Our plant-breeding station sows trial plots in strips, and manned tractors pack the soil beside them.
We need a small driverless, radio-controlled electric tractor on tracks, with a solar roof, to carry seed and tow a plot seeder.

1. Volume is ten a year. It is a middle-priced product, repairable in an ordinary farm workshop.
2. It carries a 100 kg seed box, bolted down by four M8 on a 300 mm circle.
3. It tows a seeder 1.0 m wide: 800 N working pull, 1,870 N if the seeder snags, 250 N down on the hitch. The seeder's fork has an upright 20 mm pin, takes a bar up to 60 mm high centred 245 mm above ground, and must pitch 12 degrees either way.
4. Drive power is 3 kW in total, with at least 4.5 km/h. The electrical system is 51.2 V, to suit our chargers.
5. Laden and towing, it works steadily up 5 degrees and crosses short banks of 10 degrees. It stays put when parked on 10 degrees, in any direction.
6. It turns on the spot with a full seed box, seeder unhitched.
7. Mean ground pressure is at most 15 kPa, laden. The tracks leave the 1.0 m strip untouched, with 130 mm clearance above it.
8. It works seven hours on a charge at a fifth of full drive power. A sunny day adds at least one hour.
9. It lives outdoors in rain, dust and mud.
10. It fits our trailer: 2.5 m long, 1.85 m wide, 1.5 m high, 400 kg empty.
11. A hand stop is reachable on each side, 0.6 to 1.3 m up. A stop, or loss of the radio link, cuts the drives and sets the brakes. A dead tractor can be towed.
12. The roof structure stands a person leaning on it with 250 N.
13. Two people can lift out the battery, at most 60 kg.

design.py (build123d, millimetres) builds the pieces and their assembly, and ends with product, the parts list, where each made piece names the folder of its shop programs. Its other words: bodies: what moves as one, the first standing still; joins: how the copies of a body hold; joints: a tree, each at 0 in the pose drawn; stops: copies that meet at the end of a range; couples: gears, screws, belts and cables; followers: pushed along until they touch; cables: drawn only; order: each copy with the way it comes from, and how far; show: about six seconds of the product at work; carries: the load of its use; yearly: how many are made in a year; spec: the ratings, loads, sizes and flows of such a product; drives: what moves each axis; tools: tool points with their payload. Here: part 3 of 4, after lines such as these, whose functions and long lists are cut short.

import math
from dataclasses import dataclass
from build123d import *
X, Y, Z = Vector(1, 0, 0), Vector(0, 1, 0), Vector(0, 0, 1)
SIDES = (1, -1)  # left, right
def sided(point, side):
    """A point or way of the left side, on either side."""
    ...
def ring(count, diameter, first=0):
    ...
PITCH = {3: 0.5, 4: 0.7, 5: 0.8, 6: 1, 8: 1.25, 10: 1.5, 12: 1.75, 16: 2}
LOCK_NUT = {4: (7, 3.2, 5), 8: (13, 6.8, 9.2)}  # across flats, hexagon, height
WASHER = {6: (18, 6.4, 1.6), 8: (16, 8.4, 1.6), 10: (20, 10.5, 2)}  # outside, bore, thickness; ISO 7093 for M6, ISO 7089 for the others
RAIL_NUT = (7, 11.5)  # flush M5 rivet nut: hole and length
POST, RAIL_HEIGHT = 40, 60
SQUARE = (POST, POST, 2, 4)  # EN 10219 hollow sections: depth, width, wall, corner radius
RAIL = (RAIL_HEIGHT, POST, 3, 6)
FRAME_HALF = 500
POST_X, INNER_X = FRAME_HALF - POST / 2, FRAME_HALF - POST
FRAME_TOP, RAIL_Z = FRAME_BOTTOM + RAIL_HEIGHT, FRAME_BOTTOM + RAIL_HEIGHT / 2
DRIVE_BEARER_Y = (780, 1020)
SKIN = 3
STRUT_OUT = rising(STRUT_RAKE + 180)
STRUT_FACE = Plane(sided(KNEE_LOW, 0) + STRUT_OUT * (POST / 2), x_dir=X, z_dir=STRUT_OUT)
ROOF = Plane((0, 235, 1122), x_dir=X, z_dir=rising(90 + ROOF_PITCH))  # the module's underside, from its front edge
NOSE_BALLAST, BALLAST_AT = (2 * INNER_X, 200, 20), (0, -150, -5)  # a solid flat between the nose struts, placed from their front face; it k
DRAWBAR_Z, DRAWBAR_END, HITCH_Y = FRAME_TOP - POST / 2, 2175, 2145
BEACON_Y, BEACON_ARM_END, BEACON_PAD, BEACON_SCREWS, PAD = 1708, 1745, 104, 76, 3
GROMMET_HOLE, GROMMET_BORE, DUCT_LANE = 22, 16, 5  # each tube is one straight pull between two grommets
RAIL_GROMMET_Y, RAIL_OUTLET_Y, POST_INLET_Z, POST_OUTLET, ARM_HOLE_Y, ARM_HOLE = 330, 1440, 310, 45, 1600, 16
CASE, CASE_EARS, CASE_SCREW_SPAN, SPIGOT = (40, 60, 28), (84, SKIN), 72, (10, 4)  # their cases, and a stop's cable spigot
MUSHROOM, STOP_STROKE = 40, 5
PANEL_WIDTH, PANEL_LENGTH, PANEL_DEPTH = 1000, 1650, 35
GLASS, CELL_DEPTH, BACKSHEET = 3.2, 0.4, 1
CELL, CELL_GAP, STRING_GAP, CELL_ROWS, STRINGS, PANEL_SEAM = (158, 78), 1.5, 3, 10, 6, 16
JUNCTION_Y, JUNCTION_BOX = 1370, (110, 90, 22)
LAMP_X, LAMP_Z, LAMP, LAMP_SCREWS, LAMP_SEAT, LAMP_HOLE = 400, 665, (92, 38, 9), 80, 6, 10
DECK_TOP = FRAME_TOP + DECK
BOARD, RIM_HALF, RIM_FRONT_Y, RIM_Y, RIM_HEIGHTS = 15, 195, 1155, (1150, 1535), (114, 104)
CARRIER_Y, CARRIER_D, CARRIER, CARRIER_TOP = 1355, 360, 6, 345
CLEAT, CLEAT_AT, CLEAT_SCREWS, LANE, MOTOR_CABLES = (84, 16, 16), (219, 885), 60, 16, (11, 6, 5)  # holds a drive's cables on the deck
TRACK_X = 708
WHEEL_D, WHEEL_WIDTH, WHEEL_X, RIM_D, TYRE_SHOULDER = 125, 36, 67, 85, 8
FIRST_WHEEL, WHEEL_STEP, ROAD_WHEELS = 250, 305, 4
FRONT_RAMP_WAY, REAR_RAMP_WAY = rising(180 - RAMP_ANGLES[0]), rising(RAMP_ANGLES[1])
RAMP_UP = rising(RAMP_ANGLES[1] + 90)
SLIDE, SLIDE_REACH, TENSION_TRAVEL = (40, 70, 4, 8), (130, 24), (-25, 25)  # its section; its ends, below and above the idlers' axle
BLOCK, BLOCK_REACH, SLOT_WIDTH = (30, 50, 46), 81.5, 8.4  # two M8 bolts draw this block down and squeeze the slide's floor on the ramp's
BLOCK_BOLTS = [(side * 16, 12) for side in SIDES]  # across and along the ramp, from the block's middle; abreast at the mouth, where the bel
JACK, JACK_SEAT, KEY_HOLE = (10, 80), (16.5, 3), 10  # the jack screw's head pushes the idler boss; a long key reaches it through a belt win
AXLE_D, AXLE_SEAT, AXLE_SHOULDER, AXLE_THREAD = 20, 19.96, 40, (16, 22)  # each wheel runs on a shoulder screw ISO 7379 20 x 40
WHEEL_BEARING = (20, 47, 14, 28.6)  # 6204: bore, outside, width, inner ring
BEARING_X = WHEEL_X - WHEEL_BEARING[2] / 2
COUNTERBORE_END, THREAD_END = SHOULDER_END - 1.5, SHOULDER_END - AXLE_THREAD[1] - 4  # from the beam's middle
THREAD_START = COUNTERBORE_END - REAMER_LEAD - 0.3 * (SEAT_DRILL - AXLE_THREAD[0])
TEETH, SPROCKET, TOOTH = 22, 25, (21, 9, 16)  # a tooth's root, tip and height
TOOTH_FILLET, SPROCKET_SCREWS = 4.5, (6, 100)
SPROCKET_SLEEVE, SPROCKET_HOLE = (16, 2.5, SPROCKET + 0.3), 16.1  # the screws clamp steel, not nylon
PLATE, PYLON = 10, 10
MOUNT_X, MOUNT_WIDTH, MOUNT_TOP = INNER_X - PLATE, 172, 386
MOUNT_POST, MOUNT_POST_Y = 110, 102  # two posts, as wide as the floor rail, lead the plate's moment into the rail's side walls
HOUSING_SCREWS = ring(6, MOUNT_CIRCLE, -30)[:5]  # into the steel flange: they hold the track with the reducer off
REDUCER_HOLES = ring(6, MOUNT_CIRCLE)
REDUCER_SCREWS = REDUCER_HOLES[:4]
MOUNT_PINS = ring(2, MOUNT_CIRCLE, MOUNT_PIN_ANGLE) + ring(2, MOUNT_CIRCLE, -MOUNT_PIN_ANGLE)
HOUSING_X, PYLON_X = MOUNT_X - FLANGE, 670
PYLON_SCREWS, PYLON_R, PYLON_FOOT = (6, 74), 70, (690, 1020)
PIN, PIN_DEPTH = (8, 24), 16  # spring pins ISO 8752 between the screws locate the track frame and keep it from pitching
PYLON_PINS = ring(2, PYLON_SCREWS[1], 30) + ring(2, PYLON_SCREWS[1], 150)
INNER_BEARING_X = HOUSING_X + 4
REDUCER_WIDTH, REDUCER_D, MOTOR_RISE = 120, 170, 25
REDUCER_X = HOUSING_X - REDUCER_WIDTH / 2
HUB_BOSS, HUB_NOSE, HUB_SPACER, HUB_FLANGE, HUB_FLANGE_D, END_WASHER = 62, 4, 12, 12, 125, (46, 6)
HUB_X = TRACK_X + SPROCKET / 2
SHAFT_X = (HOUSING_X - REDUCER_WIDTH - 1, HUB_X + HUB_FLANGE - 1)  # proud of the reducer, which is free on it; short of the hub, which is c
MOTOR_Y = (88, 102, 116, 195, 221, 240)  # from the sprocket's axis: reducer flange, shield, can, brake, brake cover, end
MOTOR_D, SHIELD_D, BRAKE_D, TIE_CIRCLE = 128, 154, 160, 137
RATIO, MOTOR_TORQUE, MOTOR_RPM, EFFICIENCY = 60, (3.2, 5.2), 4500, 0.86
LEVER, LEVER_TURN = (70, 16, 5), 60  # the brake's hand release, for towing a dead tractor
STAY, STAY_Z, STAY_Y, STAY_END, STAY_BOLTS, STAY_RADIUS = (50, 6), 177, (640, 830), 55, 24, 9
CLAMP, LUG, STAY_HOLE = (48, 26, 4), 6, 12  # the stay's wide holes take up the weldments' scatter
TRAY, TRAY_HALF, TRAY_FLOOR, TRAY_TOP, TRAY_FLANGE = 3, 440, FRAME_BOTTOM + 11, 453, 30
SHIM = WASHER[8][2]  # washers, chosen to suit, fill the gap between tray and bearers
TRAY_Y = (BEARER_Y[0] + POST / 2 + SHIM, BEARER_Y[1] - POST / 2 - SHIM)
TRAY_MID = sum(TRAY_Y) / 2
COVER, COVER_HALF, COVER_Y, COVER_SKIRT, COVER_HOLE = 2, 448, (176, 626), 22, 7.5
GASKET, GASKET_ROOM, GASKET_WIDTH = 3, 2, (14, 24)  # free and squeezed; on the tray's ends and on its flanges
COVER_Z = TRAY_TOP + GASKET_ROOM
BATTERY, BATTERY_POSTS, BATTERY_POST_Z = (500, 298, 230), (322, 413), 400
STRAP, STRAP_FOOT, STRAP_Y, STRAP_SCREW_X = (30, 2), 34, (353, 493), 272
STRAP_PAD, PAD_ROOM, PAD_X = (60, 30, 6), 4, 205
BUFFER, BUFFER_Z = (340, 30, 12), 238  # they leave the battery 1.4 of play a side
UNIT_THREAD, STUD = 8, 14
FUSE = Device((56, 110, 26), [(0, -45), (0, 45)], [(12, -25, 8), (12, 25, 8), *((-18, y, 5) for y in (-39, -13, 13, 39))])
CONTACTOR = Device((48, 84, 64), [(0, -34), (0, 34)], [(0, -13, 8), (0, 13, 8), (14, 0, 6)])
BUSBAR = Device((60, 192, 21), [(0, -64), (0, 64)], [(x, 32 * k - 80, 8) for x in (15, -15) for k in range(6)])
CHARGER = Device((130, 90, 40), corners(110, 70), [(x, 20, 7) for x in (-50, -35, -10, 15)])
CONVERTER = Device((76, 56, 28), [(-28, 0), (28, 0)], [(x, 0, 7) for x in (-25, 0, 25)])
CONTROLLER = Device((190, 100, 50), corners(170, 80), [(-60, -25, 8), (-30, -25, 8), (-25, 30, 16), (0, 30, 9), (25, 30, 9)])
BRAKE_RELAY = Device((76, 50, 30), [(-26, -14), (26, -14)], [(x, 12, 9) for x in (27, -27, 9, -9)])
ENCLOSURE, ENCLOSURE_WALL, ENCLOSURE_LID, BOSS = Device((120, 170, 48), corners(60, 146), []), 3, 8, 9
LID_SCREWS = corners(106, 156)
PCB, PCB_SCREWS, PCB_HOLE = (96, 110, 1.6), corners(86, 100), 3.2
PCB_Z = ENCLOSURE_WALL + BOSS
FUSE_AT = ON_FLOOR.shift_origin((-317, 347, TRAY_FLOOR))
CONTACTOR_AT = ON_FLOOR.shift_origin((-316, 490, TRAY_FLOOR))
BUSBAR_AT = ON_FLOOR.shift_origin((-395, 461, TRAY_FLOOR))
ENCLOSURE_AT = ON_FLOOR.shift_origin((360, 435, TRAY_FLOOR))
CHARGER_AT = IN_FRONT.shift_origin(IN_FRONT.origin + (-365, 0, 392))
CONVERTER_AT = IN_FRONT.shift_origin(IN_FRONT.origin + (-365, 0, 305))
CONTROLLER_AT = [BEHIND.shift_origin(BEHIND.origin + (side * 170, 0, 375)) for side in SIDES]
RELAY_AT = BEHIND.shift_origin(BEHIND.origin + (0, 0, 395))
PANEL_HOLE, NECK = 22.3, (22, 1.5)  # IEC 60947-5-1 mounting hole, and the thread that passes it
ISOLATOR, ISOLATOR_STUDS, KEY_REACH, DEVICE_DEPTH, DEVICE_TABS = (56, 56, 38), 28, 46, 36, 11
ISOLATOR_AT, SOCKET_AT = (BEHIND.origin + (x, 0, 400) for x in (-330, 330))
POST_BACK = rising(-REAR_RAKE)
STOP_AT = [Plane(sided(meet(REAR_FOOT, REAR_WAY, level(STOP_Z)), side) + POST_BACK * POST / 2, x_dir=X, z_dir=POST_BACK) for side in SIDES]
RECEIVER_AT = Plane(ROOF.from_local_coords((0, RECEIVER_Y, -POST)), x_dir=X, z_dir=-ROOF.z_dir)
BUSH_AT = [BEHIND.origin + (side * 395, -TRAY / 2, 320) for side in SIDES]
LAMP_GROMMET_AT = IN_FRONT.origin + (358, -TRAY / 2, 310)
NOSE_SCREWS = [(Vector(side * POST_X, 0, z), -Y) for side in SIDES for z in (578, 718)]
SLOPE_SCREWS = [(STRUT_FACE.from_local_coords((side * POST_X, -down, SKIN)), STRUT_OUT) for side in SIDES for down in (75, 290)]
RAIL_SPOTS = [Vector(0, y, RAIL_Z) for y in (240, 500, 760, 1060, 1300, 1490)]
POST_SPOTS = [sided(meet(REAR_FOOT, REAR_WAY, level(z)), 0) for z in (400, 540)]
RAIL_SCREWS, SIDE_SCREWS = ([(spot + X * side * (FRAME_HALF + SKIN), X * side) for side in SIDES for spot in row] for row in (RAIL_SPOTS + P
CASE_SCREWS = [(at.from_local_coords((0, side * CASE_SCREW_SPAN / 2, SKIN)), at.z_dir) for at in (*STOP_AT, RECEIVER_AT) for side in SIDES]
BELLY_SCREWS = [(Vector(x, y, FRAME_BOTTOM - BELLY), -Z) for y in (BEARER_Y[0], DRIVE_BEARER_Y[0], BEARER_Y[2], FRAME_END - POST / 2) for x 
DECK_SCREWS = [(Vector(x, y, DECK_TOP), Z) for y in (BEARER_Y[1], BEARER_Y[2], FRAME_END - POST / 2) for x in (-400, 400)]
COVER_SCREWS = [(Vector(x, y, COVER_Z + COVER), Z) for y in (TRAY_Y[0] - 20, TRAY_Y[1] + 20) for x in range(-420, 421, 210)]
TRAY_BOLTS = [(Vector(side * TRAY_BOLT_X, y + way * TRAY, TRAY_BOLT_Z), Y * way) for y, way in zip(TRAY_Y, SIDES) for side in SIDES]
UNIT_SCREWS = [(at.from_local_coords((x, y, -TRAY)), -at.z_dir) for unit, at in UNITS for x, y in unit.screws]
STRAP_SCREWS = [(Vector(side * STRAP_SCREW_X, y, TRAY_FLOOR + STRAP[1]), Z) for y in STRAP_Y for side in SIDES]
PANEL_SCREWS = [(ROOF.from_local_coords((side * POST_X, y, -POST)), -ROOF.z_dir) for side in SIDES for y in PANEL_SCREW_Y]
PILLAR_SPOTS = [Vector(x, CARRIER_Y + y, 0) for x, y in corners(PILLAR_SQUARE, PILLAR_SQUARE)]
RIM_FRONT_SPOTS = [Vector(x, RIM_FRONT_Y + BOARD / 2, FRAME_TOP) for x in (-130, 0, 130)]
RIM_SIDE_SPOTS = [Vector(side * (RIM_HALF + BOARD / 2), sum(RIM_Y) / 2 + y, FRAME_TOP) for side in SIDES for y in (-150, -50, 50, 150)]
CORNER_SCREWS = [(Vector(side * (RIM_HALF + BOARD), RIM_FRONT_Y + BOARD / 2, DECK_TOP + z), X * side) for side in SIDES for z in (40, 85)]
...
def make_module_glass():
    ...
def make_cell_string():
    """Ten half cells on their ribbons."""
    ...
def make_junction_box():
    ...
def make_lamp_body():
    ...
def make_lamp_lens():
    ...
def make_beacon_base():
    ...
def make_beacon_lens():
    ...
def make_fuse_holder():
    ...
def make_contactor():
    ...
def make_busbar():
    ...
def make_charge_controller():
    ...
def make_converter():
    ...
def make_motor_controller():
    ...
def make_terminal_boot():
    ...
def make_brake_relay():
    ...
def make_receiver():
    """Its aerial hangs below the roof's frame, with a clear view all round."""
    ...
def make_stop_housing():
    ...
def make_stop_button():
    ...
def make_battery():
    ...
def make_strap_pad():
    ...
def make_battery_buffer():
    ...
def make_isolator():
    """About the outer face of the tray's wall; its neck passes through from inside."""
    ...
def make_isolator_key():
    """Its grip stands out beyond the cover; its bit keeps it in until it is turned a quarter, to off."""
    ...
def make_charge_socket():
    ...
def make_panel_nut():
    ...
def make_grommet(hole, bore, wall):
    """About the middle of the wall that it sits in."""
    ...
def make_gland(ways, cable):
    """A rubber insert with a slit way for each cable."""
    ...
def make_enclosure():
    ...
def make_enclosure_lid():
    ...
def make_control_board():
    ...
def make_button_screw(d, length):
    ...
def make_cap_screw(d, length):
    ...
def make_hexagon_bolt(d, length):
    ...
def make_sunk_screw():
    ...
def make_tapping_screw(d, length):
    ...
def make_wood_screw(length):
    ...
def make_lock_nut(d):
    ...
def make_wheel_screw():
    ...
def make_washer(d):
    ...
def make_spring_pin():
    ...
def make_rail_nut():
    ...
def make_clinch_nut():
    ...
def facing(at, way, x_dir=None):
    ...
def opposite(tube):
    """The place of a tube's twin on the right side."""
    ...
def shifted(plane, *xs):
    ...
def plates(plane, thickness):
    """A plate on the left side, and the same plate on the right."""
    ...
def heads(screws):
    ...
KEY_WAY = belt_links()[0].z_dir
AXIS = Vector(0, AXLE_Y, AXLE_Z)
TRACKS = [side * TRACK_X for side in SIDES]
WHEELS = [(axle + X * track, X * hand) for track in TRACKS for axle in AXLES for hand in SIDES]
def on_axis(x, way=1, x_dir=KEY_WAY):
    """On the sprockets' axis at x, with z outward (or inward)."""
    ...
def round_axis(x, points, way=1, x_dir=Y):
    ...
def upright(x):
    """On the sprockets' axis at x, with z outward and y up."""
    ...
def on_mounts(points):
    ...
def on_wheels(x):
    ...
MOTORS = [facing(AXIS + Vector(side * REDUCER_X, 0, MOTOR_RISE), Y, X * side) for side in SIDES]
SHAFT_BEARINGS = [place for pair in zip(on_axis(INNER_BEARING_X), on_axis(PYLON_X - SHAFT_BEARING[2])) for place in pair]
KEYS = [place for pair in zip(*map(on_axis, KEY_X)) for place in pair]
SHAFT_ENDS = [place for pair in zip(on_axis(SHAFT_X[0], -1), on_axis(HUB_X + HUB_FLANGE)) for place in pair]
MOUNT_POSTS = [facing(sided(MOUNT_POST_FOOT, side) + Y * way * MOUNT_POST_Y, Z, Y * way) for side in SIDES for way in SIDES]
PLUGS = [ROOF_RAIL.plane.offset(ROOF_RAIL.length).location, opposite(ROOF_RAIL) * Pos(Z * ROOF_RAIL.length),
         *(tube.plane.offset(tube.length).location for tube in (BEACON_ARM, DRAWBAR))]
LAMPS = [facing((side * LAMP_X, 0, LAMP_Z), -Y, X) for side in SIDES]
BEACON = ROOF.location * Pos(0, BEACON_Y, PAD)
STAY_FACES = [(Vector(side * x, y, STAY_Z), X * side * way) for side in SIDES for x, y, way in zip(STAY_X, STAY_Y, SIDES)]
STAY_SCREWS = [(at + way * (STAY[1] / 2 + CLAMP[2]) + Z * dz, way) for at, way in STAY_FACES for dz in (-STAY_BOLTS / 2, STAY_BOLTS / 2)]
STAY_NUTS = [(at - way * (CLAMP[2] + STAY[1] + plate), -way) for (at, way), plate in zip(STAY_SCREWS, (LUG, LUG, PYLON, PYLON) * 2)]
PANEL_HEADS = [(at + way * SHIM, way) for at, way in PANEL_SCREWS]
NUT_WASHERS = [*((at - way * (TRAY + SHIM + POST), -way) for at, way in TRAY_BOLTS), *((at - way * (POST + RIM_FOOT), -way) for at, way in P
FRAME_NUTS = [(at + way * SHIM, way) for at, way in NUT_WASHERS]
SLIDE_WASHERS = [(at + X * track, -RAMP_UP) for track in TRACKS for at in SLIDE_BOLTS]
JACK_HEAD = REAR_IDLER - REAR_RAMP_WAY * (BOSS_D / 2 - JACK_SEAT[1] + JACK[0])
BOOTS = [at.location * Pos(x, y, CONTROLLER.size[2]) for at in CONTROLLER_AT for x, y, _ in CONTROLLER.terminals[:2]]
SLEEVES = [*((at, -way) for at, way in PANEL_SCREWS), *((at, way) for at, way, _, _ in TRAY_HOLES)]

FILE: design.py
RAIL_GROMMETS = [(sided(at - way * RAIL[2] / 2, side), sided(way, side)) for at, way in ((RAIL_GROMMET_AT, -X), (RAIL_OUTLET_AT, Z)) for side in SIDES]
POST_GROMMETS = [*((sided(at - way * SQUARE[2] / 2, side), sided(way, side)) for at, way in ((POST_INLET_AT, -POST_BACK), (POST_OUTLET_AT, -X)) for side in SIDES),
                 (ARM_INLET_AT + ROOF.z_dir * SQUARE[2] / 2, -ROOF.z_dir)]
TRAY_GROMMETS = [(LAMP_GROMMET_AT, -Y), *((Vector(side * (TRAY_HALF + TRAY / 2), RAIL_GROMMET_Y, RAIL_Z), X * side) for side in SIDES)]
CLINCH_NUTS = [(at - Z * (sheet + TRAY), -Z) for screws, sheet in ((STRAP_SCREWS, STRAP[1]), (COVER_SCREWS, COVER + GASKET_ROOM)) for at, _ in screws]
CLEATS = [facing((side * CLEAT_AT[0], CLEAT_AT[1] + side * CLEAT[2] / 2, DECK_TOP), -Y * side, X * side) for side in SIDES]
BUFFERS = [facing((0, y + way * TRAY, BUFFER_Z), Y * way, X) for y, way in zip(TRAY_Y, SIDES)]
SLEEVE_END = HUB_X - SPROCKET_SLEEVE[2]
STRING_PLACES = [ROOF.location * Pos((k - (STRINGS - 1) / 2) * (CELL[0] + STRING_GAP), (PANEL_LENGTH + half * (STRING_LENGTH + PANEL_SEAM)) / 2, GLASS_Z - CELL_DEPTH)
                 for half in SIDES for k in range(STRINGS)]

if __name__ == "__main__":
    nose_post, front_post, drive_bearer, roof_cross, mount_plate, mount_post, stay_lug = (
        make_nose_post(), make_front_post(), make_drive_bearer(), make_roof_tube(), make_mount_plate(), make_mount_post(), make_stay_lug())
    tube_plug, post_plug = map(make_tube_plug, (SQUARE, RAIL))
    side_plate, strap, rim_side, pillar, cell_string, lamp_body, lamp_lens = (
        make_side_plate(), make_battery_strap(), make_rim_side(), make_pillar(), make_cell_string(), make_lamp_body(), make_lamp_lens())
    beam, front_ramp, rear_ramp, front_cap, tension_cap, pylon, stay, clamp_plate = (
        make_track_beam(), make_front_ramp(), make_rear_ramp(), make_front_cap(), make_tension_cap(), make_pylon(), make_stay(), make_clamp_plate())
    tension_slide, tension_block, idler_boss = make_tension_slide(), make_tension_block(), make_idler_boss()
    axle_boss, wheel_hub, tyre, circlip, wheel_screw, belt, belt_clips = (
        make_axle_boss(), make_wheel_hub(), make_tyre(), make_circlip(), make_wheel_screw(), make_belt(), make_belt_clips())
    wheel_inner, wheel_outer, shaft_inner, shaft_outer = make_inner_ring(WHEEL_BEARING), make_outer_ring(WHEEL_BEARING), make_shaft_ring(True), make_shaft_ring(False)
    housing, shaft, shaft_clip, key, sprocket, sprocket_hub, hub_spacer, end_washer = (
        make_axle_housing(), make_drive_shaft(), make_shaft_clip(), make_key(), make_sprocket(), make_sprocket_hub(), make_hub_spacer(), make_end_washer())
    reducer, output, pinion, stator, rotor, brake, brake_disc, brake_lever = (
        make_reducer_housing(), make_reducer_output(), make_reducer_pinion(), make_motor_stator(), make_motor_rotor(), make_brake_body(), make_brake_disc(), make_brake_lever())

    crush_sleeve, sprocket_sleeve, tray_end = make_crush_sleeve(), make_sprocket_sleeve(), make_tray_end()
    controller, boot, stop_housing, stop_button, panel_nut = make_motor_controller(), make_terminal_boot(), make_stop_housing(), make_stop_button(), make_panel_nut()
    cleat, strap_pad, buffer, spring_pin, rail_nut = make_cable_cleat(), make_strap_pad(), make_battery_buffer(), make_spring_pin(), make_rail_nut()
    pillar_washer, washer, sprocket_washer = map(make_washer, WASHER)
    thick_grommet, thin_grommet = (make_grommet(GROMMET_HOLE, GROMMET_BORE, wall) for wall in (TRAY, SQUARE[2]))
    skin_screw, deck_screw, corner_screw = (make_tapping_screw(*size) for size in ((4.8, 13), (4.8, 22), (4.2, 38)))
    wood_screw, cleat_screw, sunk_screw, clinch_nut = make_wood_screw(40), make_wood_screw(25), make_sunk_screw(), make_clinch_nut()
    lamp_nut, lock_nut = map(make_lock_nut, LOCK_NUT)
    lid_screw, unit_screw, rail_screw, strap_screw, cover_screw, pillar_screw, pylon_screw, frame_screw, sprocket_screw = (
        make_button_screw(*size) for size in ((4, 16), (5, 10), (5, 12), (6, 12), (6, 16), (6, 25), (8, 25), (8, 60), (10, 40)))
    board_screw, tie_screw, mount_screw, reducer_screw, tension_bolt = (make_cap_screw(*size) for size in ((3, 6), (6, 130), (10, 25), (10, 45), JACK))
    track_bolt, end_bolt = (make_hexagon_bolt(*size) for size in ((8, 30), (12, 30)))

    assembly = Compound(children=[
        FLOOR_RAIL.plane.location * make_left_floor_rail(),  # Left floor rail-1
        opposite(FLOOR_RAIL) * make_right_floor_rail(),  # Right floor rail-1
        FRONT_BEARER.plane.location * make_front_bearer(),  # Front bearer-1
        MIDDLE_BEARER.plane.location * make_middle_bearer(),  # Middle bearer-1
        *[Pos(0, y - DRIVE_BEARER_Y[0], 0) * DRIVE_BEARER.plane.location * drive_bearer for y in DRIVE_BEARER_Y],  # Drive bearer
        DECK_BEARER.plane.location * make_deck_bearer(),  # Deck bearer-1
        REAR_BEARER.plane.location * make_rear_bearer(),  # Rear bearer-1
        SPINE.plane.location * make_spine(),  # Spine-1
        DRAWBAR.plane.location * make_drawbar(),  # Drawbar-1
        BRACE.plane.location * make_left_brace(),  # Left brace-1
        opposite(BRACE) * make_right_brace(),  # Right brace-1
        Pos(0, HITCH_Y, FRAME_TOP - POST) * make_hitch_bush(),  # Hitch bush-1
        NOSE_STRUT.plane.location * make_left_nose_strut(),  # Left nose strut-1
        opposite(NOSE_STRUT) * make_right_nose_strut(),  # Right nose strut-1
        *[place * nose_post for place in shifted(NOSE_POST.plane, 0, -2 * POST_X)],  # Nose post
        NOSE_TUBE.plane.location * make_nose_tube(),  # Nose tube-1
        STRUT_FACE.location * Pos(*BALLAST_AT) * make_nose_ballast(),  # Nose ballast-1
        *[place * front_post for place in shifted(FRONT_POST.plane, 0, -2 * POST_X)],  # Front post
        REAR_POST.plane.location * make_left_rear_post(),  # Left rear post-1
        opposite(REAR_POST) * make_right_rear_post(),  # Right rear post-1
        ROOF_RAIL.plane.location * make_left_roof_rail(),  # Left roof rail-1
        opposite(ROOF_RAIL) * make_right_roof_rail(),  # Right roof rail-1
        *[tube.plane.location * roof_cross for tube in ROOF_TUBES],  # Roof tube
        BEACON_ARM.plane.location * make_beacon_arm(),  # Beacon arm-1
        BEACON * Pos(-Z * PAD) * make_beacon_pad(),  # Beacon pad-1
        *[place * mount_plate for place in plates(Plane(AXIS + X * MOUNT_X, x_dir=Y, z_dir=X), PLATE)],  # Mount plate
        *[place * mount_post for place in MOUNT_POSTS],  # Mount post
        *[place * Pos(Z * MOUNT_POST) * post_plug for place in MOUNT_POSTS],  # Post plug
        *[place * stay_lug for place in plates(Plane((FRAME_HALF - STAY[1] - LUG, STAY_Y[0], STAY_Z), x_dir=Y, z_dir=X), LUG)],  # Stay lug
        *[facing(at, way) * crush_sleeve for at, way in SLEEVES],  # Crush sleeve
        *[place * tube_plug for place in PLUGS],  # Tube plug
        NOSE_PLANE.location * make_upper_nose_plate(),  # Upper nose plate-1
        STRUT_FACE.location * make_lower_nose_plate(),  # Lower nose plate-1
        *[place * side_plate for place in plates(SIDE_PLANE, SKIN)],  # Side plate
        BELLY_PLANE.location * make_belly_plate(),  # Belly plate-1
        *[place * skin_screw for place in heads(NOSE_SCREWS + SLOPE_SCREWS + SIDE_SCREWS + BELLY_SCREWS)],  # Skin screw
        *[facing(at - way * SKIN, -way) * rail_nut for at, way in RAIL_SCREWS + CASE_SCREWS],  # Rail nut
        *[place * rail_screw for place in heads(RAIL_SCREWS + CASE_SCREWS)],  # Rail screw
        Pos(Z * FRAME_TOP) * make_deck(),  # Deck-1
        *[place * deck_screw for place in heads(DECK_SCREWS)],  # Deck screw
        RIM_FRONT_PLANE.location * make_rim_front(),  # Rim front-1
        *[place * rim_side for place in plates(RIM_SIDE_PLANE, BOARD)],  # Rim side
        *[facing(at, -Z) * wood_screw for at in RIM_FRONT_SPOTS + RIM_SIDE_SPOTS],  # Wood screw
        *[place * corner_screw for place in heads(CORNER_SCREWS)],  # Corner screw
        *[place * cleat for place in CLEATS],  # Cable cleat
        *[Pos(at) * cleat_screw for at in CLEAT_SPOTS],  # Cleat screw
        *[Pos(at + Z * DECK_TOP) * pillar for at in PILLAR_SPOTS],  # Pillar
        *[facing(at + Z * FRAME_TOP, -Z) * pillar_washer for at in PILLAR_SPOTS],  # Pillar washer
        *[facing(at + Z * (FRAME_TOP - WASHER[6][2]), -Z) * pillar_screw for at in PILLAR_SPOTS],  # Pillar screw
        Pos(0, CARRIER_Y, CARRIER_TOP - CARRIER) * make_carrier_plate(),  # Carrier plate-1
        *[Pos(at + Z * CARRIER_TOP) * sunk_screw for at in PILLAR_SPOTS],  # Carrier screw
        ROOF.location * make_module_rim(),  # Module rim-1
        ROOF.location * make_module_seal(),  # Module seal-1
        ROOF.location * make_module_backsheet(),  # Module backsheet-1
        *[place * cell_string for place in STRING_PLACES],  # Cell string
        ROOF.location * make_module_glass(),  # Module glass-1
        ROOF.location * Pos(0, JUNCTION_Y, BACKSHEET_Z) * make_junction_box(),  # Junction box-1
        *[place * frame_screw for place in heads(PANEL_HEADS + TRAY_BOLTS)],  # Frame screw
        *[place * washer for place in heads(NUT_WASHERS + PANEL_SCREWS)],  # Frame washer
        BEACON * make_beacon_base(),  # Beacon base-1
        BEACON * make_beacon_lens(),  # Beacon lens-1
        *[place * lamp_body for place in LAMPS],  # Headlamp body
        *[place * lamp_lens for place in LAMPS],  # Headlamp lens
        *[place * Pos(x, y, LAMP_SEAT) * lid_screw for place in LAMPS for x, y in ring(2, LAMP_SCREWS)],  # Lamp screw
        *[place * facing((x, y, -SKIN), -Z) * lamp_nut for place in LAMPS for x, y in ring(2, LAMP_SCREWS)],  # Lamp nut
        *[place * beam for place in shifted(TRACK_BEAM.plane, *TRACKS)],  # Track beam
        *[place * front_ramp for place in shifted(FRONT_RAMP.plane, *TRACKS)],  # Front ramp
        *[place * rear_ramp for place in shifted(REAR_RAMP.plane, *TRACKS)],  # Rear ramp
        *[place * front_cap for place in shifted(FRONT_RAMP.plane.offset(FRONT_RAMP.length), *TRACKS)],  # Front cap
        *[place * pylon for place in plates(PYLON_PLANE, PYLON)],  # Pylon
        *[place * pylon_screw for place in round_axis(PYLON_X + PYLON, ring(*PYLON_SCREWS))],  # Pylon screw
        *[place * spring_pin for place in round_axis(PYLON_X + PYLON, PYLON_PINS, -1)],  # Spring pin
        *[place * Pos(-Z * PIN[1]) * spring_pin for place in on_mounts(MOUNT_PINS)],  # Mount pin
        *[facing(sided(STAY_FOLD.plane.origin, side), X * side, Y) * stay for side in SIDES],  # Stay
        *[facing(at + way * STAY[1] / 2, way, Y) * clamp_plate for at, way in STAY_FACES],  # Clamp plate
        *[place * track_bolt for place in heads(STAY_SCREWS)],  # Stay bolt
        *[place * lock_nut for place in heads(STAY_NUTS + FRAME_NUTS)],  # Lock nut
        *[facing(at + X * track, X, Y) * axle_boss for track in TRACKS for at in FIXED_AXLES],  # Axle boss
        *[place * tension_slide for place in shifted(TENSION_SLIDE.plane, *TRACKS)],  # Tension slide
        *[place * tension_cap for place in shifted(TENSION_SLIDE.plane.offset(TENSION_SLIDE.length), *TRACKS)],  # Tension cap
        *[facing(REAR_IDLER + X * track, X, REAR_RAMP_WAY) * idler_boss for track in TRACKS],  # Idler boss
        *[place * tension_block for place in shifted(BLOCK_AT, *TRACKS)],  # Tension block
        *[facing(JACK_HEAD + X * track, REAR_RAMP_WAY, X) * tension_bolt for track in TRACKS],  # Tension bolt
        *[place * washer for place in heads(SLIDE_WASHERS)],  # Slide washer
        *[place * Pos(Z * SHIM) * track_bolt for place in heads(SLIDE_WASHERS)],  # Slide bolt
        *[place * wheel_inner for place in on_wheels(BEARING_X)],  # Wheel bearing inner
        *[place * wheel_outer for place in on_wheels(BEARING_X)],  # Wheel bearing outer
        *[place * wheel_hub for place in on_wheels(WHEEL_X)],  # Wheel hub
        *[place * tyre for place in on_wheels(WHEEL_X)],  # Tyre
        *[place * circlip for place in on_wheels(BEARING_X + WHEEL_BEARING[2])],  # Circlip
        *[place * wheel_screw for place in on_wheels(BEARING_X + WHEEL_BEARING[2])],  # Wheel screw
        *[Pos(X * track) * belt for track in TRACKS],  # Belt
        *[Pos(X * track) * belt_clips for track in TRACKS],  # Belt clips
        *[place * housing for place in upright(HOUSING_X)],  # Axle housing
        *[place * shaft_inner for place in SHAFT_BEARINGS],  # Shaft bearing inner
        *[place * shaft_outer for place in SHAFT_BEARINGS],  # Shaft bearing outer
        *[place * shaft for place in on_axis(SHAFT_X[0])],  # Drive shaft
        *[place * shaft_clip for place in on_axis(INNER_BEARING_X, -1)],  # Shaft clip
        *[place * key for place in KEYS],  # Key
        *[place * hub_spacer for place in on_axis(PYLON_X)],  # Hub spacer
        *[place * sprocket_hub for place in on_axis(HUB_X)],  # Sprocket hub
        *[place * sprocket for place in on_axis(HUB_X - SPROCKET)],  # Sprocket
        *[place * sprocket_sleeve for place in round_axis(HUB_X, ring(*SPROCKET_SCREWS), -1, KEY_WAY)],  # Sprocket sleeve
        *[place * sprocket_washer for place in round_axis(SLEEVE_END, ring(*SPROCKET_SCREWS), -1, KEY_WAY)],  # Sprocket washer
        *[place * sprocket_screw for place in round_axis(SLEEVE_END - WASHER[10][2], ring(*SPROCKET_SCREWS), -1, KEY_WAY)],  # Sprocket screw
        *[place * end_washer for place in SHAFT_ENDS],  # End washer
        *[place * Pos(Z * END_WASHER[1]) * end_bolt for place in SHAFT_ENDS],  # End bolt
        *[place * mount_screw for place in on_mounts(HOUSING_SCREWS)],  # Mount screw
        *[place * reducer_screw for place in on_mounts(REDUCER_SCREWS)],  # Reducer screw
        *[facing(AXIS + X * side * REDUCER_X, X, Y) * reducer for side in SIDES],  # Reducer housing
        *[facing(AXIS + X * side * REDUCER_X, X, KEY_WAY) * output for side in SIDES],  # Reducer output
        *[place * pinion for place in MOTORS],  # Reducer pinion
        *[place * stator for place in MOTORS],  # Motor stator
        *[place * rotor for place in MOTORS],  # Motor rotor
        *[place * brake for place in MOTORS],  # Brake body
        *[place * brake_disc for place in MOTORS],  # Brake disc
        *[facing(place.position, Y, -X) * brake_lever for place in MOTORS],  # Brake lever
        *[place * Pos(x, y, MOTOR_Y[4]) * tie_screw for place in MOTORS for x, y in ring(4, TIE_CIRCLE, 45)],  # Tie screw
        TRAY_FOLD.plane.location * make_battery_tray(),  # Battery tray-1
        *[place * tray_end for place in plates(TRAY_END_PLANE, TRAY)],  # Tray end
        *[facing(at - way * TRAY, -way) * washer for at, way in TRAY_BOLTS],  # Tray shim
        Pos(COVER_AT) * make_battery_cover(),  # Battery cover-1
        Pos(0, TRAY_MID, COVER_Z - GASKET) * make_cover_gasket(),  # Cover gasket-1
        *[place * cover_screw for place in heads(COVER_SCREWS)],  # Cover screw
        *[place * buffer for place in BUFFERS],  # Battery buffer
        Pos(0, TRAY_MID, TRAY_FLOOR) * make_battery(),  # Battery-1
        *[Pos(0, y, TRAY_FLOOR) * strap for y in STRAP_Y],  # Battery strap
        *[Pos(side * PAD_X, y, TRAY_FLOOR + BATTERY[2] + PAD_ROOM) * strap_pad for y in STRAP_Y for side in SIDES],  # Strap pad
        *[place * strap_screw for place in heads(STRAP_SCREWS)],  # Strap screw
        *[place * clinch_nut for place in heads(CLINCH_NUTS)],  # Clinch nut
        FUSE_AT.location * make_fuse_holder(),  # Fuse block-1
        CONTACTOR_AT.location * make_contactor(),  # Contactor-1
        BUSBAR_AT.location * make_busbar(),  # Busbar-1
        CHARGER_AT.location * make_charge_controller(),  # Charge controller-1
        CONVERTER_AT.location * make_converter(),  # Converter-1
        *[at.location * controller for at in CONTROLLER_AT],  # Motor controller
        *[place * boot for place in BOOTS],  # Terminal boot
        RELAY_AT.location * make_brake_relay(),  # Brake relay-1
        RECEIVER_AT.location * make_receiver(),  # Receiver-1
        facing(ISOLATOR_AT, Y, X) * make_isolator(),  # Isolator-1
        facing(ISOLATOR_AT, Y, X) * make_isolator_key(),  # Isolator key-1
        facing(SOCKET_AT, Y, X) * make_charge_socket(),  # Charge socket-1
        *[at.location * stop_housing for at in STOP_AT],  # Stop housing
        *[at.location * stop_button for at in STOP_AT],  # Stop button
        *[place * panel_nut for place in heads([(ISOLATOR_AT, Y), (SOCKET_AT - Y * TRAY, -Y)])],  # Panel nut
        ENCLOSURE_AT.location * make_enclosure(),  # Enclosure-1
        ENCLOSURE_AT.offset(ENCLOSURE.size[2]).location * make_enclosure_lid(),  # Enclosure lid-1
        *[ENCLOSURE_AT.location * Pos(x, y, ENCLOSURE.size[2] + ENCLOSURE_LID) * lid_screw for x, y in LID_SCREWS],  # Lid screw
        ENCLOSURE_AT.offset(PCB_Z).location * make_control_board(),  # Control board-1
        *[ENCLOSURE_AT.location * Pos(x, y, PCB_Z + PCB[2]) * board_screw for x, y in PCB_SCREWS],  # Board screw
        *[place * unit_screw for place in heads(UNIT_SCREWS) + [BEACON * facing((x, y, -PAD), -Z) for x, y in ring(2, BEACON_SCREWS)]],  # Unit screw
        *[place * thick_grommet for place in heads(RAIL_GROMMETS + TRAY_GROMMETS)],  # Grommet
        *[place * thin_grommet for place in heads(POST_GROMMETS)],  # Roof grommet
        facing(BUSH_AT[0], -Y, X) * make_gland(3, 5),  # Signal gland-1
        facing(BUSH_AT[1], -Y, X) * make_gland(4, 6),  # Power gland-1
    ])


# ================================================================ product
HANDS = ("left", "right")
WHITE, BLUE, ZINC = "white paint", "#1b5ca8 paint", "zinc steel"
S235, S355, SHEET = "mild steel S235", "structural steel S355", "aluminium 5052-H32"


def made(material, finish, *names, **more):
    return {name: {"folder": name.lower().replace(" ", "_"), "material": material, "finish": finish, **more} for name in names}


def bought(name, finish, material, grams, **more):
    return {"bought": name, "finish": finish, "material": material, "grams": grams, **more}


def tapped(d, points, low, high, plane=Plane.XY):
    return [{"male": False, "d": d, "pitch": PITCH[d], "from": list(plane.from_local_coords((x, y, low))), "to": list(plane.from_local_coords((x, y, high)))} for x, y in points]


def fixings(unit):
    return tapped(5, unit.screws, 0, UNIT_THREAD)


def neck(male, low, high):
    return [{"male": male, "d": NECK[0], "pitch": NECK[1], "from": [0, 0, low], "to": [0, 0, high]}]


def boss_threads():
    return [thread for way in SIDES for thread in tapped(AXLE_THREAD[0], [(0, 0)], way * THREAD_START, way * THREAD_END)]


BELT_NAME = "rubber snowmobile track belt 230 wide, 60 pitches of 50.5, with steel clips"
REDUCER_NAME = "hypoid gear reducer 60:1, 35 mm hollow shaft, 350 Nm, with its bearings and lip seals"
MOTOR_NAME = "brushless motor 48 V 1500 W 4500 rpm, with Hall sensors and thermistor"
BRAKE_NAME = "spring-applied brake 5 Nm, 48 V 20 W, with latching hand release that opens the coil's circuit"
MODULE_NAME = "solar module 340 W 34 V, 1650 x 1000 x 35"
STOP_NAME = "latching emergency stop switch in a yellow IP65 case, 40 mm mushroom, normally closed, 10 A"
ISOLATOR_NAME = "battery isolator switch 58 V 200 A with its key"
LAMP_NAME = "LED headlamp 12 V 6 W"
BEACON_NAME = "amber LED beacon 12 V 5 W"
ENCLOSURE_NAME = "sealed enclosure 170 x 120 x 56 with membrane cable entries"

PIECES = {
    **made(S235, WHITE, "Left floor rail", "Right floor rail", "Front bearer", "Middle bearer", "Drive bearer", "Deck bearer", "Rear bearer", "Spine", "Drawbar",
           "Left brace", "Right brace", "Left nose strut", "Right nose strut", "Nose post", "Nose tube", "Nose ballast", "Front post", "Left rear post", "Right rear post",
           "Left roof rail", "Right roof rail", "Roof tube", "Beacon arm", "Beacon pad", "Mount post", "Stay lug", "Crush sleeve"),
    **made(S355, WHITE, "Mount plate", "Hitch bush"),
    **made(SHEET, WHITE, "Upper nose plate", "Lower nose plate", "Side plate", "Belly plate", "Carrier plate"),
    **made(SHEET, "#dfe3ea paint", "Battery cover"),
    **made(SHEET, "aluminium", "Battery tray", "Tray end"),
    **made("aluminium 6061-T6", "aluminium", "Pillar"),
    **made("plywood", "maple", "Deck", "Rim front", "Rim side"),  # varnished birch
    **made("acetal (POM)", "black plastic", "Cable cleat"),
    **made("foam", "black rubber", "Cover gasket"),  # closed-cell EPDM
    **made("rubber NR", "black rubber", "Tyre"),
    **made(S355, BLUE, "Track beam", "Front ramp", "Rear ramp", "Tension slide"),
    **made(S235, BLUE, "Front cap", "Tension cap"),
    **made(S355, BLUE, "Pylon", "Axle housing"),
    **made(S355, BLUE, "Axle boss", "Idler boss", threads=boss_threads()),
    **made(S235, "black paint", "Stay"),
    **made(S235, ZINC, "Clamp plate", "End washer", "Battery strap"),
    **made(S355, ZINC, "Hub spacer", "Sprocket sleeve"),

    **made(S355, ZINC, "Tension block", threads=tapped(JACK[0], [(0, 0)], -BLOCK[2] / 2, BLOCK[2] / 2) + tapped(8, BLOCK_BOLTS, BLOCK_BASE, BLOCK_BASE + BLOCK[0], Plane.YZ)),
    **made(S235, "brass", "Wheel hub"),  # yellow passivated zinc
    **made("steel C45", "blackened steel", "Drive shaft"),
    **made("steel C45", WHITE, "Sprocket hub"),
    **made("PA6", "#e6e6df plastic", "Sprocket"),
    **made("FR4", "green", "Control board"),
    "Belt": bought(BELT_NAME, "#2b2b2e rubber", "rubber NR", 9200),
    "Belt clips": bought(BELT_NAME, "chrome", "steel", 800, flexible=True),
    "Wheel screw": bought("shoulder screw ISO 7379 20x40 M16, with a locking patch", ZINC, "alloy steel 42CrMo4", 195, threads=[
        {"male": True, "d": AXLE_THREAD[0], "pitch": PITCH[AXLE_THREAD[0]], "from": [0, 0, -AXLE_SHOULDER], "to": [0, 0, -AXLE_SHOULDER - AXLE_THREAD[1]]}]),
    **dict.fromkeys(("Spring pin", "Mount pin"), bought("spring pin ISO 8752 8x24", "blackened steel", "spring steel", 6)),
    "Rail nut": bought("flush rivet nut M5 for a 7 mm hole", ZINC, "steel", 2, threads=tapped(5, [(0, 0)], 0, RAIL_NUT[1])),
    "Pillar washer": bought("large washer ISO 7093 M6", ZINC, "steel", 3),
    "Strap pad": bought("self-adhesive EPDM foam pad 60 x 30 x 6", "black rubber", "foam", 2),
    "Battery buffer": bought("rubber buffer strip 30 x 12, 340 long", "black rubber", "rubber EPDM", 135),
    **dict.fromkeys(("Wheel bearing inner", "Wheel bearing outer"), {"bought": "sealed ball bearing 6204-2RS 20x47x14", "finish": "steel", "material": "bearing steel 100Cr6"}),
    "Shaft bearing inner": bought("sealed ball bearing 6907-2RS 35x55x10", "steel", "bearing steel 100Cr6", 28),
    "Shaft bearing outer": bought("sealed ball bearing 6907-2RS 35x55x10", "steel", "bearing steel 100Cr6", 48),
    "Circlip": bought("circlip DIN 472 47x1.75", "blackened steel", "spring steel", 7, flexible=True),
    "Shaft clip": bought("circlip DIN 471 35x1.5", "blackened steel", "spring steel", 4, flexible=True),
    "Key": bought("parallel key DIN 6885 A 10x8x45", "steel", "steel C45", 27),
    "Reducer housing": bought(REDUCER_NAME, "#77726e paint", "aluminium", 5200, threads=[
        *(thread for way in SIDES for thread in tapped(10, REDUCER_HOLES, way * REDUCER_WIDTH / 2, way * (REDUCER_WIDTH / 2 - REDUCER_THREAD))),
        *tapped(6, ring(4, TIE_CIRCLE, 45), MOTOR_Y[1], MOTOR_Y[0], INPUT)]),
    "Reducer output": bought(REDUCER_NAME, "steel", "steel", 2000),
    "Reducer pinion": bought(REDUCER_NAME, "steel", "steel", 280),
    "Motor stator": bought(MOTOR_NAME, "aluminium", "aluminium", 4800),
    "Motor rotor": bought(MOTOR_NAME, "steel", "steel", 2000),
    "Brake body": bought(BRAKE_NAME, "#25252a paint", "steel", 2200),
    "Brake disc": bought(BRAKE_NAME, "steel", "steel", 200),
    "Brake lever": bought(BRAKE_NAME, "#25252a paint", "steel", 60),
    "Module rim": bought(MODULE_NAME, "aluminium", "aluminium", 2700),
    "Module seal": bought(MODULE_NAME, "light grey rubber", "silicone", 130),
    "Module backsheet": bought(MODULE_NAME, "white plastic", "PET", 1900),
    "Cell string": bought(MODULE_NAME, "#151c38 plastic", "silicon", 65),
    "Module glass": bought(MODULE_NAME, "clear", "glass", 12900),
    "Junction box": bought(MODULE_NAME, "black plastic", "PC", 220),
    "Headlamp body": bought(LAMP_NAME, "chrome", "aluminium", 60),
    "Headlamp lens": bought(LAMP_NAME, "#fffff4 plastic", "PC", 15),
    "Beacon base": bought(BEACON_NAME, "black plastic", "PC", 180, threads=tapped(5, ring(2, BEACON_SCREWS), 0, UNIT_THREAD + 1)),
    "Beacon lens": bought(BEACON_NAME, "#ff7a14 plastic", "PC", 90),
    "Battery": bought("LiFePO4 battery 51.2 V 135 Ah with protection board (BMS), current sensor, thermistor and two handles, sealed to IP65", "#2d3036 plastic", "ABS V0", 51000),
    "Fuse block": bought("fuse block 58 V with an 80 A main fuse and branch fuses of 5, 15 and 25 A", "black plastic", "PA6-GF30 V0", 210, threads=fixings(FUSE)),
    "Isolator": bought(ISOLATOR_NAME, "black plastic", "PA6-GF30 V0", 220, threads=neck(True, -TRAY, 18)),
    "Isolator key": bought(ISOLATOR_NAME, "#c0281e plastic", "PA6", 12),
    "Panel nut": bought("panel nut M22x1.5", "black plastic", "PA6", 3, threads=neck(False, 0, 6)),
    "Contactor": bought("contactor 100 A with precharge resistor, coil 12 V 7 W", "black plastic", "PA6-GF30 V0", 430, threads=fixings(CONTACTOR)),
    "Busbar": bought("two-pole busbar terminal block 150 A, 2 x 6 studs", "black plastic", "PA6-GF30 V0", 420, threads=fixings(BUSBAR)),
    "Charge controller": bought("step-up MPPT solar charge controller, 8 A out, fused", "aluminium", "aluminium", 650, threads=fixings(CHARGER)),
    "Converter": bought("DC-DC converter 48 V to 12 V 5 A, fused", "aluminium", "aluminium", 240, threads=fixings(CONVERTER)),
    "Motor controller": bought("reversing brushless motor controller 48 V 60 A with ramp, current limit and monitored brake output, IP66", "aluminium", "aluminium", 1300, threads=fixings(CONTROLLER)),
    "Terminal boot": bought("insulating boot for an 8 mm stud and a 6 mm cable", "black rubber", "rubber EPDM", 4),
    "Brake relay": bought("two-pole relay in an IP67 case with plugs, contacts 60 V DC 2 A with varistors, coil 12 V 1.5 W", "black plastic", "PA6-GF30 V0", 140, threads=fixings(BRAKE_RELAY)),
    "Receiver": bought("radio receiver 2.4 GHz 5 V, IP67, with dipole aerial and a stop relay that opens on command or on loss of the link", "black plastic", "ABS", 90),
    "Stop housing": bought(STOP_NAME, "#f2c400 plastic", "PC", 80),
    "Stop button": bought(STOP_NAME, "#d01818 plastic", "PA6", 20),
    "Charge socket": bought("panel charge socket 58 V 20 A, fused", "black plastic", "PA6", 60, threads=neck(True, 0, -DEVICE_DEPTH)),
    "Enclosure": bought(ENCLOSURE_NAME, "light grey plastic", "ABS", 160, threads=[
        *fixings(ENCLOSURE), *tapped(3, PCB_SCREWS, PCB_Z, PCB_Z - 7), *tapped(4, LID_SCREWS, ENCLOSURE.size[2], ENCLOSURE.size[2] - 12)]),
    "Enclosure lid": bought("lid with gasket for the sealed enclosure 170 x 120", "light grey plastic", "ABS", 95),
    "Grommet": bought("grommet for a 22 mm hole in a 3 mm wall", "black rubber", "rubber EPDM", 3),
    "Roof grommet": bought("grommet for a 22 mm hole in a 2 mm wall", "black rubber", "rubber EPDM", 3),
    "Signal gland": bought("split cable gland grommet for a 50 mm hole, 3 ways of 5 mm", "black rubber", "rubber EPDM", 16),
    "Power gland": bought("split cable gland grommet for a 50 mm hole, 4 ways of 6 mm", "black rubber", "rubber EPDM", 16),
    "Tube plug": bought("ribbed plug for 40 x 40 x 2 tube", "white plastic", "LDPE", 8),
    "Post plug": bought("ribbed plug for 60 x 40 x 3 tube", "white plastic", "LDPE", 11),
    "Lamp screw": {"bought": "ISO7380 M4x16", "finish": ZINC},
    **{name: {"bought": size, "finish": WHITE} for name, size in {"Skin screw": "TAPPING 4.8x13", "Rail screw": "ISO7380 M5x12", "Carrier screw": "ISO10642 M6x20"}.items()},
    **{name: {"bought": size} for name, size in {
        "Deck screw": "TAPPING 4.8x22", "Corner screw": "TAPPING 4.2x38", "Wood screw": "WOOD 4x40", "Cleat screw": "WOOD 4x25",
        "Lid screw": "ISO7380 M4x16", "Unit screw": "ISO7380 M5x10", "Strap screw": "ISO7380 M6x12", "Cover screw": "ISO7380 M6x16", "Pillar screw": "ISO7380 M6x25",
        "Pylon screw": "ISO7380 M8x25", "Frame screw": "ISO7380 M8x60", "Sprocket screw": "ISO7380 M10x40",
        "Board screw": "ISO4762 M3x6", "Tie screw": "ISO4762 M6x130", "Mount screw": "ISO4762 M10x25", "Reducer screw": "ISO4762 M10x45",
        "Tension bolt": "ISO4762 M10x80",  # threaded to its head
        "Slide bolt": "ISO4017 M8x30", "Stay bolt": "ISO4017 M8x30", "End bolt": "ISO4017 M12x30",
        "Lamp nut": "ISO10511 M4", "Lock nut": "ISO7040 M8", "Clinch nut": "CLINCH M6",
        "Tray shim": "ISO7089 M8", "Slide washer": "ISO7089 M8", "Frame washer": "ISO7089 M8", "Sprocket washer": "ISO7089 M10"}.items()},
}


def copies(name, count, first=1):
    return [f"{name}-{k}" for k in range(first, first + count)]


def share(name, each, k):
    """The k-th lot of a piece that is used in lots of this size."""
    return copies(name, each, k * each + 1)


def one(k, *names):
    return [f"{name}-{k + 1}" for name in names]


# ---------------------------------------------------------------- bodies and joints
AXLE_NAMES = ["front idler", *(f"road wheel {k + 1}" for k in range(ROAD_WHEELS)), "rear idler"]
WHEEL_NAMES = [f"{hand} {'outer' if side == out else 'inner'} {axle}" for hand, side in zip(HANDS, SIDES) for axle in AXLE_NAMES for out in SIDES]
PER_TRACK = 2 * len(AXLES)
# The tensioner moves as for setting, with its two slide bolts eased; the belt keeps it against the jack screw's head
BODIES, COUPLES, FOLLOWERS, STOPS, DRIVES = {"frame": [], "isolator key": ["Isolator key-1"]}, [], [], [], []
JOINTS = [{"name": "isolator key", "type": "hinge", "on": "frame", "moves": "isolator key", "at": list(ISOLATOR_AT), "axis": [0, 1, 0], "range": [0, 90],
           "holds_by": ["Isolator-1", "Isolator key-1"]}]
for k, (hand, side) in enumerate(zip(HANDS, SIDES)):
    last = (k + 1) * PER_TRACK - 1
    BODIES[f"{hand} sprocket"] = [*one(k, "Drive shaft", "Shaft clip", "Hub spacer", "Sprocket hub", "Sprocket", "Reducer output"), *(copy for name in ("screw", "washer", "sleeve") for copy in share(f"Sprocket {name}", 6, k)),
                                  *(copy for name in ("Key", "End washer", "End bolt", "Shaft bearing inner") for copy in share(name, 2, k))]
    BODIES[f"{hand} rotor"] = one(k, "Motor rotor", "Reducer pinion", "Brake disc")
    BODIES[f"{hand} tensioner"] = [*one(k, "Tension slide", "Tension cap", "Idler boss"), *(copy for name in ("Wheel bearing inner", "Wheel screw") for copy in copies(name, 2, last))]
    BODIES[f"{hand} tension bolt"] = one(k, "Tension bolt")
    BODIES[f"{hand} stop"] = one(k, "Stop button")
    BODIES[f"{hand} brake release"] = one(k, "Brake lever")
    idler = REAR_IDLER + X * side * TRACK_X
    JOINTS += [
        {"name": f"{hand} track", "type": "hinge", "on": "frame", "moves": f"{hand} sprocket", "at": list(AXIS + X * side * PYLON_X), "axis": [1, 0, 0]},
        {"name": f"{hand} motor", "type": "hinge", "on": "frame", "moves": f"{hand} rotor", "at": list((MOTORS[k] * Pos(Z * MOTOR_Y[2])).position), "axis": [0, 1, 0]},
        {"name": f"{hand} tension", "type": "slide", "on": "frame", "moves": f"{hand} tensioner", "at": list(idler), "axis": list(REAR_RAMP_WAY), "range": list(TENSION_TRAVEL)},
        {"name": f"{hand} tension bolt", "type": "screw", "on": "frame", "moves": f"{hand} tension bolt", "at": list(JACK_HEAD + X * side * TRACK_X), "axis": list(REAR_RAMP_WAY),
         "pitch": PITCH[JACK[0]], "range": [travel * 360 / PITCH[JACK[0]] for travel in TENSION_TRAVEL]},
        {"name": f"{hand} stop", "type": "slide", "on": "frame", "moves": f"{hand} stop", "at": list(STOP_AT[k].offset(CASE[2]).origin), "axis": list(-POST_BACK),
         "range": [0, STOP_STROKE], "holds_by": one(k, "Stop housing", "Stop button")},
        {"name": f"{hand} brake release", "type": "hinge", "on": "frame", "moves": f"{hand} brake release", "at": list((MOTORS[k] * Pos(Z * MOTOR_Y[5])).position),
         "axis": [0, -side, 0], "range": [0, LEVER_TURN], "holds_by": one(k, "Brake body", "Brake lever")}]
    COUPLES.append({"follows": f"{hand} motor", "drive": f"{hand} track", "ratio": RATIO, "between": one(k, "Reducer pinion", "Reducer output"), "unit": True})
    FOLLOWERS.append({"joint": f"{hand} tension", "between": one(k, "Idler boss", "Tension bolt"), "toward": -1})
    STOPS += [*({"joint": f"{hand} tension", "at": end, "between": [f"Tension slide-{k + 1}", f"Slide bolt-{2 * k + 1}"]} for end in TENSION_TRAVEL),
              {"joint": f"{hand} tension bolt", "at": TENSION_TRAVEL[0] * 360 / PITCH[JACK[0]], "between": one(k, "Tension bolt", "Tension block")},
              *({"joint": f"{hand} stop", "at": end, "between": one(k, "Stop button", "Stop housing")} for end in (0, STOP_STROKE))]
    DRIVES.append({"joint": f"{hand} track", "by": one(k, "Motor stator", "Motor rotor"), "rated": round(MOTOR_TORQUE[0] * RATIO * EFFICIENCY),
                   "peak": round(MOTOR_TORQUE[1] * RATIO * EFFICIENCY), "speed": MOTOR_RPM / RATIO * 6, "brake": True})
for n, (name, (centre, out)) in enumerate(zip(WHEEL_NAMES, WHEELS)):
    k = n // PER_TRACK
    BODIES[name] = one(n, "Wheel hub", "Tyre", "Wheel bearing outer", "Circlip")
    JOINTS.append({"name": name, "type": "hinge", "on": f"{HANDS[k]} tensioner" if name.endswith("rear idler") else "frame", "moves": name,
                   "at": list(centre + out * WHEEL_X), "axis": [1, 0, 0]})
    COUPLES.append({"follows": name, "drive": f"{HANDS[k]} track", "between": [f"Tyre-{n + 1}", f"Sprocket-{k + 1}"], "belt": f"Belt-{k + 1}"})

# ---------------------------------------------------------------- joins; fillet and butt welds, MIG on steel and TIG on aluminium
BEARERS = ["Front bearer-1", "Middle bearer-1", *copies("Drive bearer", 2), "Deck bearer-1"]
WELDS = [("Spine-1", "Deck bearer-1"), ("Spine-1", "Rear bearer-1"), ("Drawbar-1", "Rear bearer-1"), ("Hitch bush-1", "Drawbar-1"),
         ("Beacon arm-1", "Roof tube-2"), ("Beacon pad-1", "Beacon arm-1"), *((end, "Battery tray-1") for end in copies("Tray end", 2)),
         *zip(copies("Crush sleeve", len(SLEEVES)), ["Left roof rail-1"] * 3 + ["Right roof rail-1"] * 3 + ["Front bearer-1"] * 2 + ["Middle bearer-1"] * 2)]
for k, hand in enumerate(HANDS):
    rail, brace, strut, rear_post, roof_rail = (f"{hand.title()} {name}-1" for name in ("floor rail", "brace", "nose strut", "rear post", "roof rail"))
    nose, front, mount, lug = one(k, "Nose post", "Front post", "Mount plate", "Stay lug")
    WELDS += [*((rail, other) for other in (*BEARERS, "Rear bearer-1", strut, rear_post, mount, lug)), (brace, "Rear bearer-1"), (brace, "Drawbar-1"),
              (strut, nose), (strut, "Nose ballast-1"), (nose, "Nose tube-1"), (nose, front), (front, roof_rail), (rear_post, roof_rail), *((roof_rail, tube) for tube in copies("Roof tube", 2)),
              *zip(share("Axle boss", len(FIXED_AXLES), k), one(k, "Front ramp", *["Track beam"] * ROAD_WHEELS)),
              *((post, other) for post in share("Mount post", 2, k) for other in (rail, mount)),
              *(one(k, *pair) for pair in (("Track beam", "Front ramp"), ("Track beam", "Rear ramp"), ("Front ramp", "Front cap"), ("Pylon", "Track beam"),
                                          ("Tension slide", "Tension cap"), ("Tension slide", "Idler boss")))]
PRESSED = [
    *(one(n, "Wheel hub", "Wheel bearing outer") for n in range(len(WHEELS))),
    *((f"{name}-{n + 1}", f"Drive shaft-{n // 2 + 1}") for n in range(4) for name in ("Shaft bearing inner", "Key")),
    *zip(copies("Tube plug", 4), ("Left roof rail-1", "Right roof rail-1", "Beacon arm-1", "Drawbar-1")), *(one(n, "Post plug", "Mount post") for n in range(4)),
    *((pin, f"Axle housing-{k + 1}") for k in (0, 1) for name in ("Spring pin", "Mount pin") for pin in share(name, 4, k)),
    *((f"Terminal boot-{n + 1}", f"Motor controller-{n // 2 + 1}") for n in range(4)),
    *((nut, "Battery tray-1") for nut in copies("Clinch nut", len(CLINCH_NUTS)))]
GLUED = [*((buffer, "Battery tray-1") for buffer in copies("Battery buffer", 2)), *((f"Strap pad-{n + 1}", f"Battery strap-{n // 2 + 1}") for n in range(4)),
         ("Cover gasket-1", "Battery cover-1"), *(one(k, "Headlamp lens", "Headlamp body") for k in (0, 1))]  # the lenses are bonded on as sold
NUT_TUBES = [*(f"{hand.title()} {tube}-1" for hand in HANDS for tube in ["floor rail"] * len(RAIL_SPOTS) + ["rear post"] * len(POST_SPOTS)),
             *(tube for tube in ("Left rear post-1", "Right rear post-1", "Beacon arm-1") for _ in SIDES)]
CRIMPED = list(zip(copies("Rail nut", len(NUT_TUBES)), NUT_TUBES))
VULCANISED = [one(n, "Tyre", "Wheel hub") for n in range(len(WHEELS))]
# The screws of drives, sprockets, track frames and wheels go in with threadlocker, which no join names
JOINS = [[*pair, kind] for kind, pairs in (("weld", WELDS), ("press", PRESSED), ("glue", GLUED), ("crimp", CRIMPED), ("overmould", VULCANISED)) for pair in pairs]


# ---------------------------------------------------------------- order of assembly
def put(names, way=None, travel=60):
    step = {"put": [names] if isinstance(names, str) else list(names)}
    return step if way is None else {**step, "from": list(way), "travel": travel}


def brought(names, *moves):
    return {**put(names), "path": [list(move) for move in moves]}


def group(name, *steps):
    return {"group": name, "steps": list(steps)}


def driven(name, screws, first=1, travel=30):
    """A step for each way that these screws face."""
    ways = {tuple(round(v, 6) + 0 for v in way): None for _, way in screws}
    return [put([f"{name}-{first + k}" for k, (_, own) in enumerate(screws) if (own - way).length < 1e-3], way, travel) for way in ways]


def both(name):
    return [f"{hand.title()} {name}-1" for hand in HANDS]


def axle_steps(k):
    out = X * SIDES[k]
    rings = [[f"Shaft bearing {ring}-{2 * k + n}" for ring in ("inner", "outer")] for n in (1, 2)]
    return [
        group(f"{HANDS[k]} shaft", put(one(k, "Drive shaft")), put(rings[1], out, 90)),
        group(f"{HANDS[k]} axle", put(one(k, "Axle housing")), put(f"@{HANDS[k]} shaft", out, 380), put(rings[0], -out, 150), put(one(k, "Shaft clip"), -out, 150),
              put(one(k, "Hub spacer"), out, 80), put(share("Key", 2, k), KEY_WAY, 80)),
        put(f"@{HANDS[k]} axle", -out, 330), put(share("Mount pin", len(MOUNT_PINS), k), out), put(share("Mount screw", len(HOUSING_SCREWS), k), out),
        put(one(k, "Reducer housing", "Reducer output", "Reducer pinion"), -out, 140),
        put(share("Reducer screw", len(REDUCER_SCREWS), k), out),
        put(f"End washer-{2 * k + 1}", -out), put(f"End bolt-{2 * k + 1}", -out),
        put(one(k, "Motor stator", "Motor rotor"), Y, 40), put(one(k, "Brake body", "Brake disc", "Brake lever"), Y, 35), put(share("Tie screw", 4, k), Y, 140)]


def track_steps(k):
    out, hand = X * SIDES[k], HANDS[k]
    wheels = range(k * PER_TRACK, (k + 1) * PER_TRACK)
    steps = [
        group(f"{hand} track frame", put(one(k, "Track beam")), put(one(k, "Pylon"), Z), put(one(k, "Front ramp"), FRONT_RAMP_WAY), put(one(k, "Rear ramp"), REAR_RAMP_WAY),
              put(one(k, "Front cap"), FRONT_RAMP_WAY), put(share("Axle boss", len(FIXED_AXLES), k), out, 120)),
        group(f"{hand} slide", put(one(k, "Tension slide")), put(one(k, "Idler boss"), out, 120), put(one(k, "Tension cap"), REAR_RAMP_WAY)),
        group(f"{hand} jack", put(one(k, "Tension block")), put(one(k, "Tension bolt"), REAR_RAMP_WAY)),
        group(f"{hand} tensioner", put(f"@{hand} slide"), put(f"@{hand} jack", -REAR_RAMP_WAY, 130))]
    for n in wheels:
        way = WHEELS[n][1]
        steps.append(group(WHEEL_NAMES[n], put(one(n, "Wheel hub")), put(one(n, "Tyre"), way), put(one(n, "Wheel bearing inner", "Wheel bearing outer"), way), put(one(n, "Circlip"), way)))
    fitting = [put(f"@{hand} track frame"), put(f"@{hand} tensioner", REAR_RAMP_WAY, 110), *(put(share(name, 2, k), -RAMP_UP, 35) for name in ("Slide washer", "Slide bolt"))]
    for first, way in enumerate((X, -X)):
        row = wheels[first::2]
        fitting += [*(put(f"@{WHEEL_NAMES[n]}", way) for n in row), put([f"Wheel screw-{n + 1}" for n in row], way, 70)]
    stay_bolts = STAY_SCREWS[4 * k : 4 * k + 4]
    return [
        *steps, group(f"{hand} track", *fitting), put(f"@{hand} track", out, 200), put(share("Spring pin", len(PYLON_PINS), k), out), put(share("Pylon screw", 6, k), out),
        brought(one(k, "Stay"), -Y * 150, out * 20, Z * 700), put(f"Clamp plate-{2 * k + 1}", out, 20), put(f"Clamp plate-{2 * k + 2}", -out, 20),
        *driven("Stay bolt", stay_bolts, 4 * k + 1, 35), *driven("Lock nut", STAY_NUTS[4 * k : 4 * k + 4], 4 * k + 1, 20),
        group(f"{hand} sprocket", put(one(k, "Sprocket hub")), put(one(k, "Sprocket"), -out, 80),
              *(put(share(f"Sprocket {name}", 6, k), -out) for name in ("sleeve", "washer", "screw"))),
        put(f"@{hand} sprocket", out, 150), put(f"End washer-{2 * k + 2}", out), put(f"End bolt-{2 * k + 2}", out),
        {**put(one(k, "Belt", "Belt clips")), "in_place": "wound"}]  # the endless belt is worked on from the side, with the tensioner slack and the outer wheels off


SKIN_FIRST = [1 + sum(map(len, (NOSE_SCREWS, SLOPE_SCREWS, SIDE_SCREWS, BELLY_SCREWS)[:k])) for k in range(4)]
ORDER = [
    put("Left floor rail-1"), put("Rear bearer-1", Y), put("Right floor rail-1", -X), put(BEARERS, Z, 80), put("Spine-1", Z), put("Drawbar-1", Y),
    put(both("brace"), Z), put("Hitch bush-1", Z), put(copies("Mount plate", 2), Z, 80), put(copies("Mount post", 4), Z, 140), put(copies("Stay lug", 2), -Z),
    put(both("nose strut"), Z), put("Nose ballast-1", STRUT_OUT), put(copies("Nose post", 2), Z), put("Nose tube-1", -Y), put(copies("Front post", 2), Z), put(both("rear post"), Z),
    put(both("roof rail"), Z), put(copies("Roof tube", 2), ROOF.z_dir), put("Beacon arm-1", ROOF.y_dir), put("Beacon pad-1", ROOF.z_dir),
    *driven("Crush sleeve", PANEL_SCREWS + TRAY_BOLTS, travel=50), put(copies("Tube plug", 3), ROOF.y_dir), put("Tube plug-4", Y),
    put(copies("Post plug", 4), Z), *driven("Grommet", RAIL_GROMMETS, travel=20), *driven("Roof grommet", POST_GROMMETS, travel=20),
    *driven("Rail nut", RAIL_SCREWS + CASE_SCREWS),
    *axle_steps(0), *axle_steps(1),
    group("deck", put("Deck-1"), put("Rim front-1", Z), put(copies("Rim side", 2), Z, 120), put(copies("Wood screw", len(DECK_SUNK)), -Z),
          *driven("Corner screw", CORNER_SCREWS, travel=45), put(copies("Pillar", 4), Z, 120), put(copies("Pillar washer", 4), -Z), put(copies("Pillar screw", 4), -Z), put("Carrier plate-1", Z, 80), put(copies("Carrier screw", 4), Z)),
    brought("@deck", (0, 0, 200), (0, -80, 0), (0, 0, 150), (1200, 0, 0)), *driven("Deck screw", DECK_SCREWS),
    put(copies("Cable cleat", 2), Z), put(copies("Cleat screw", 4), Z),
    group("control box", put("Enclosure-1"), put("Control board-1", Z), put(copies("Board screw", 4), Z), put("Enclosure lid-1", Z), put(copies("Lid screw", 4), Z)),
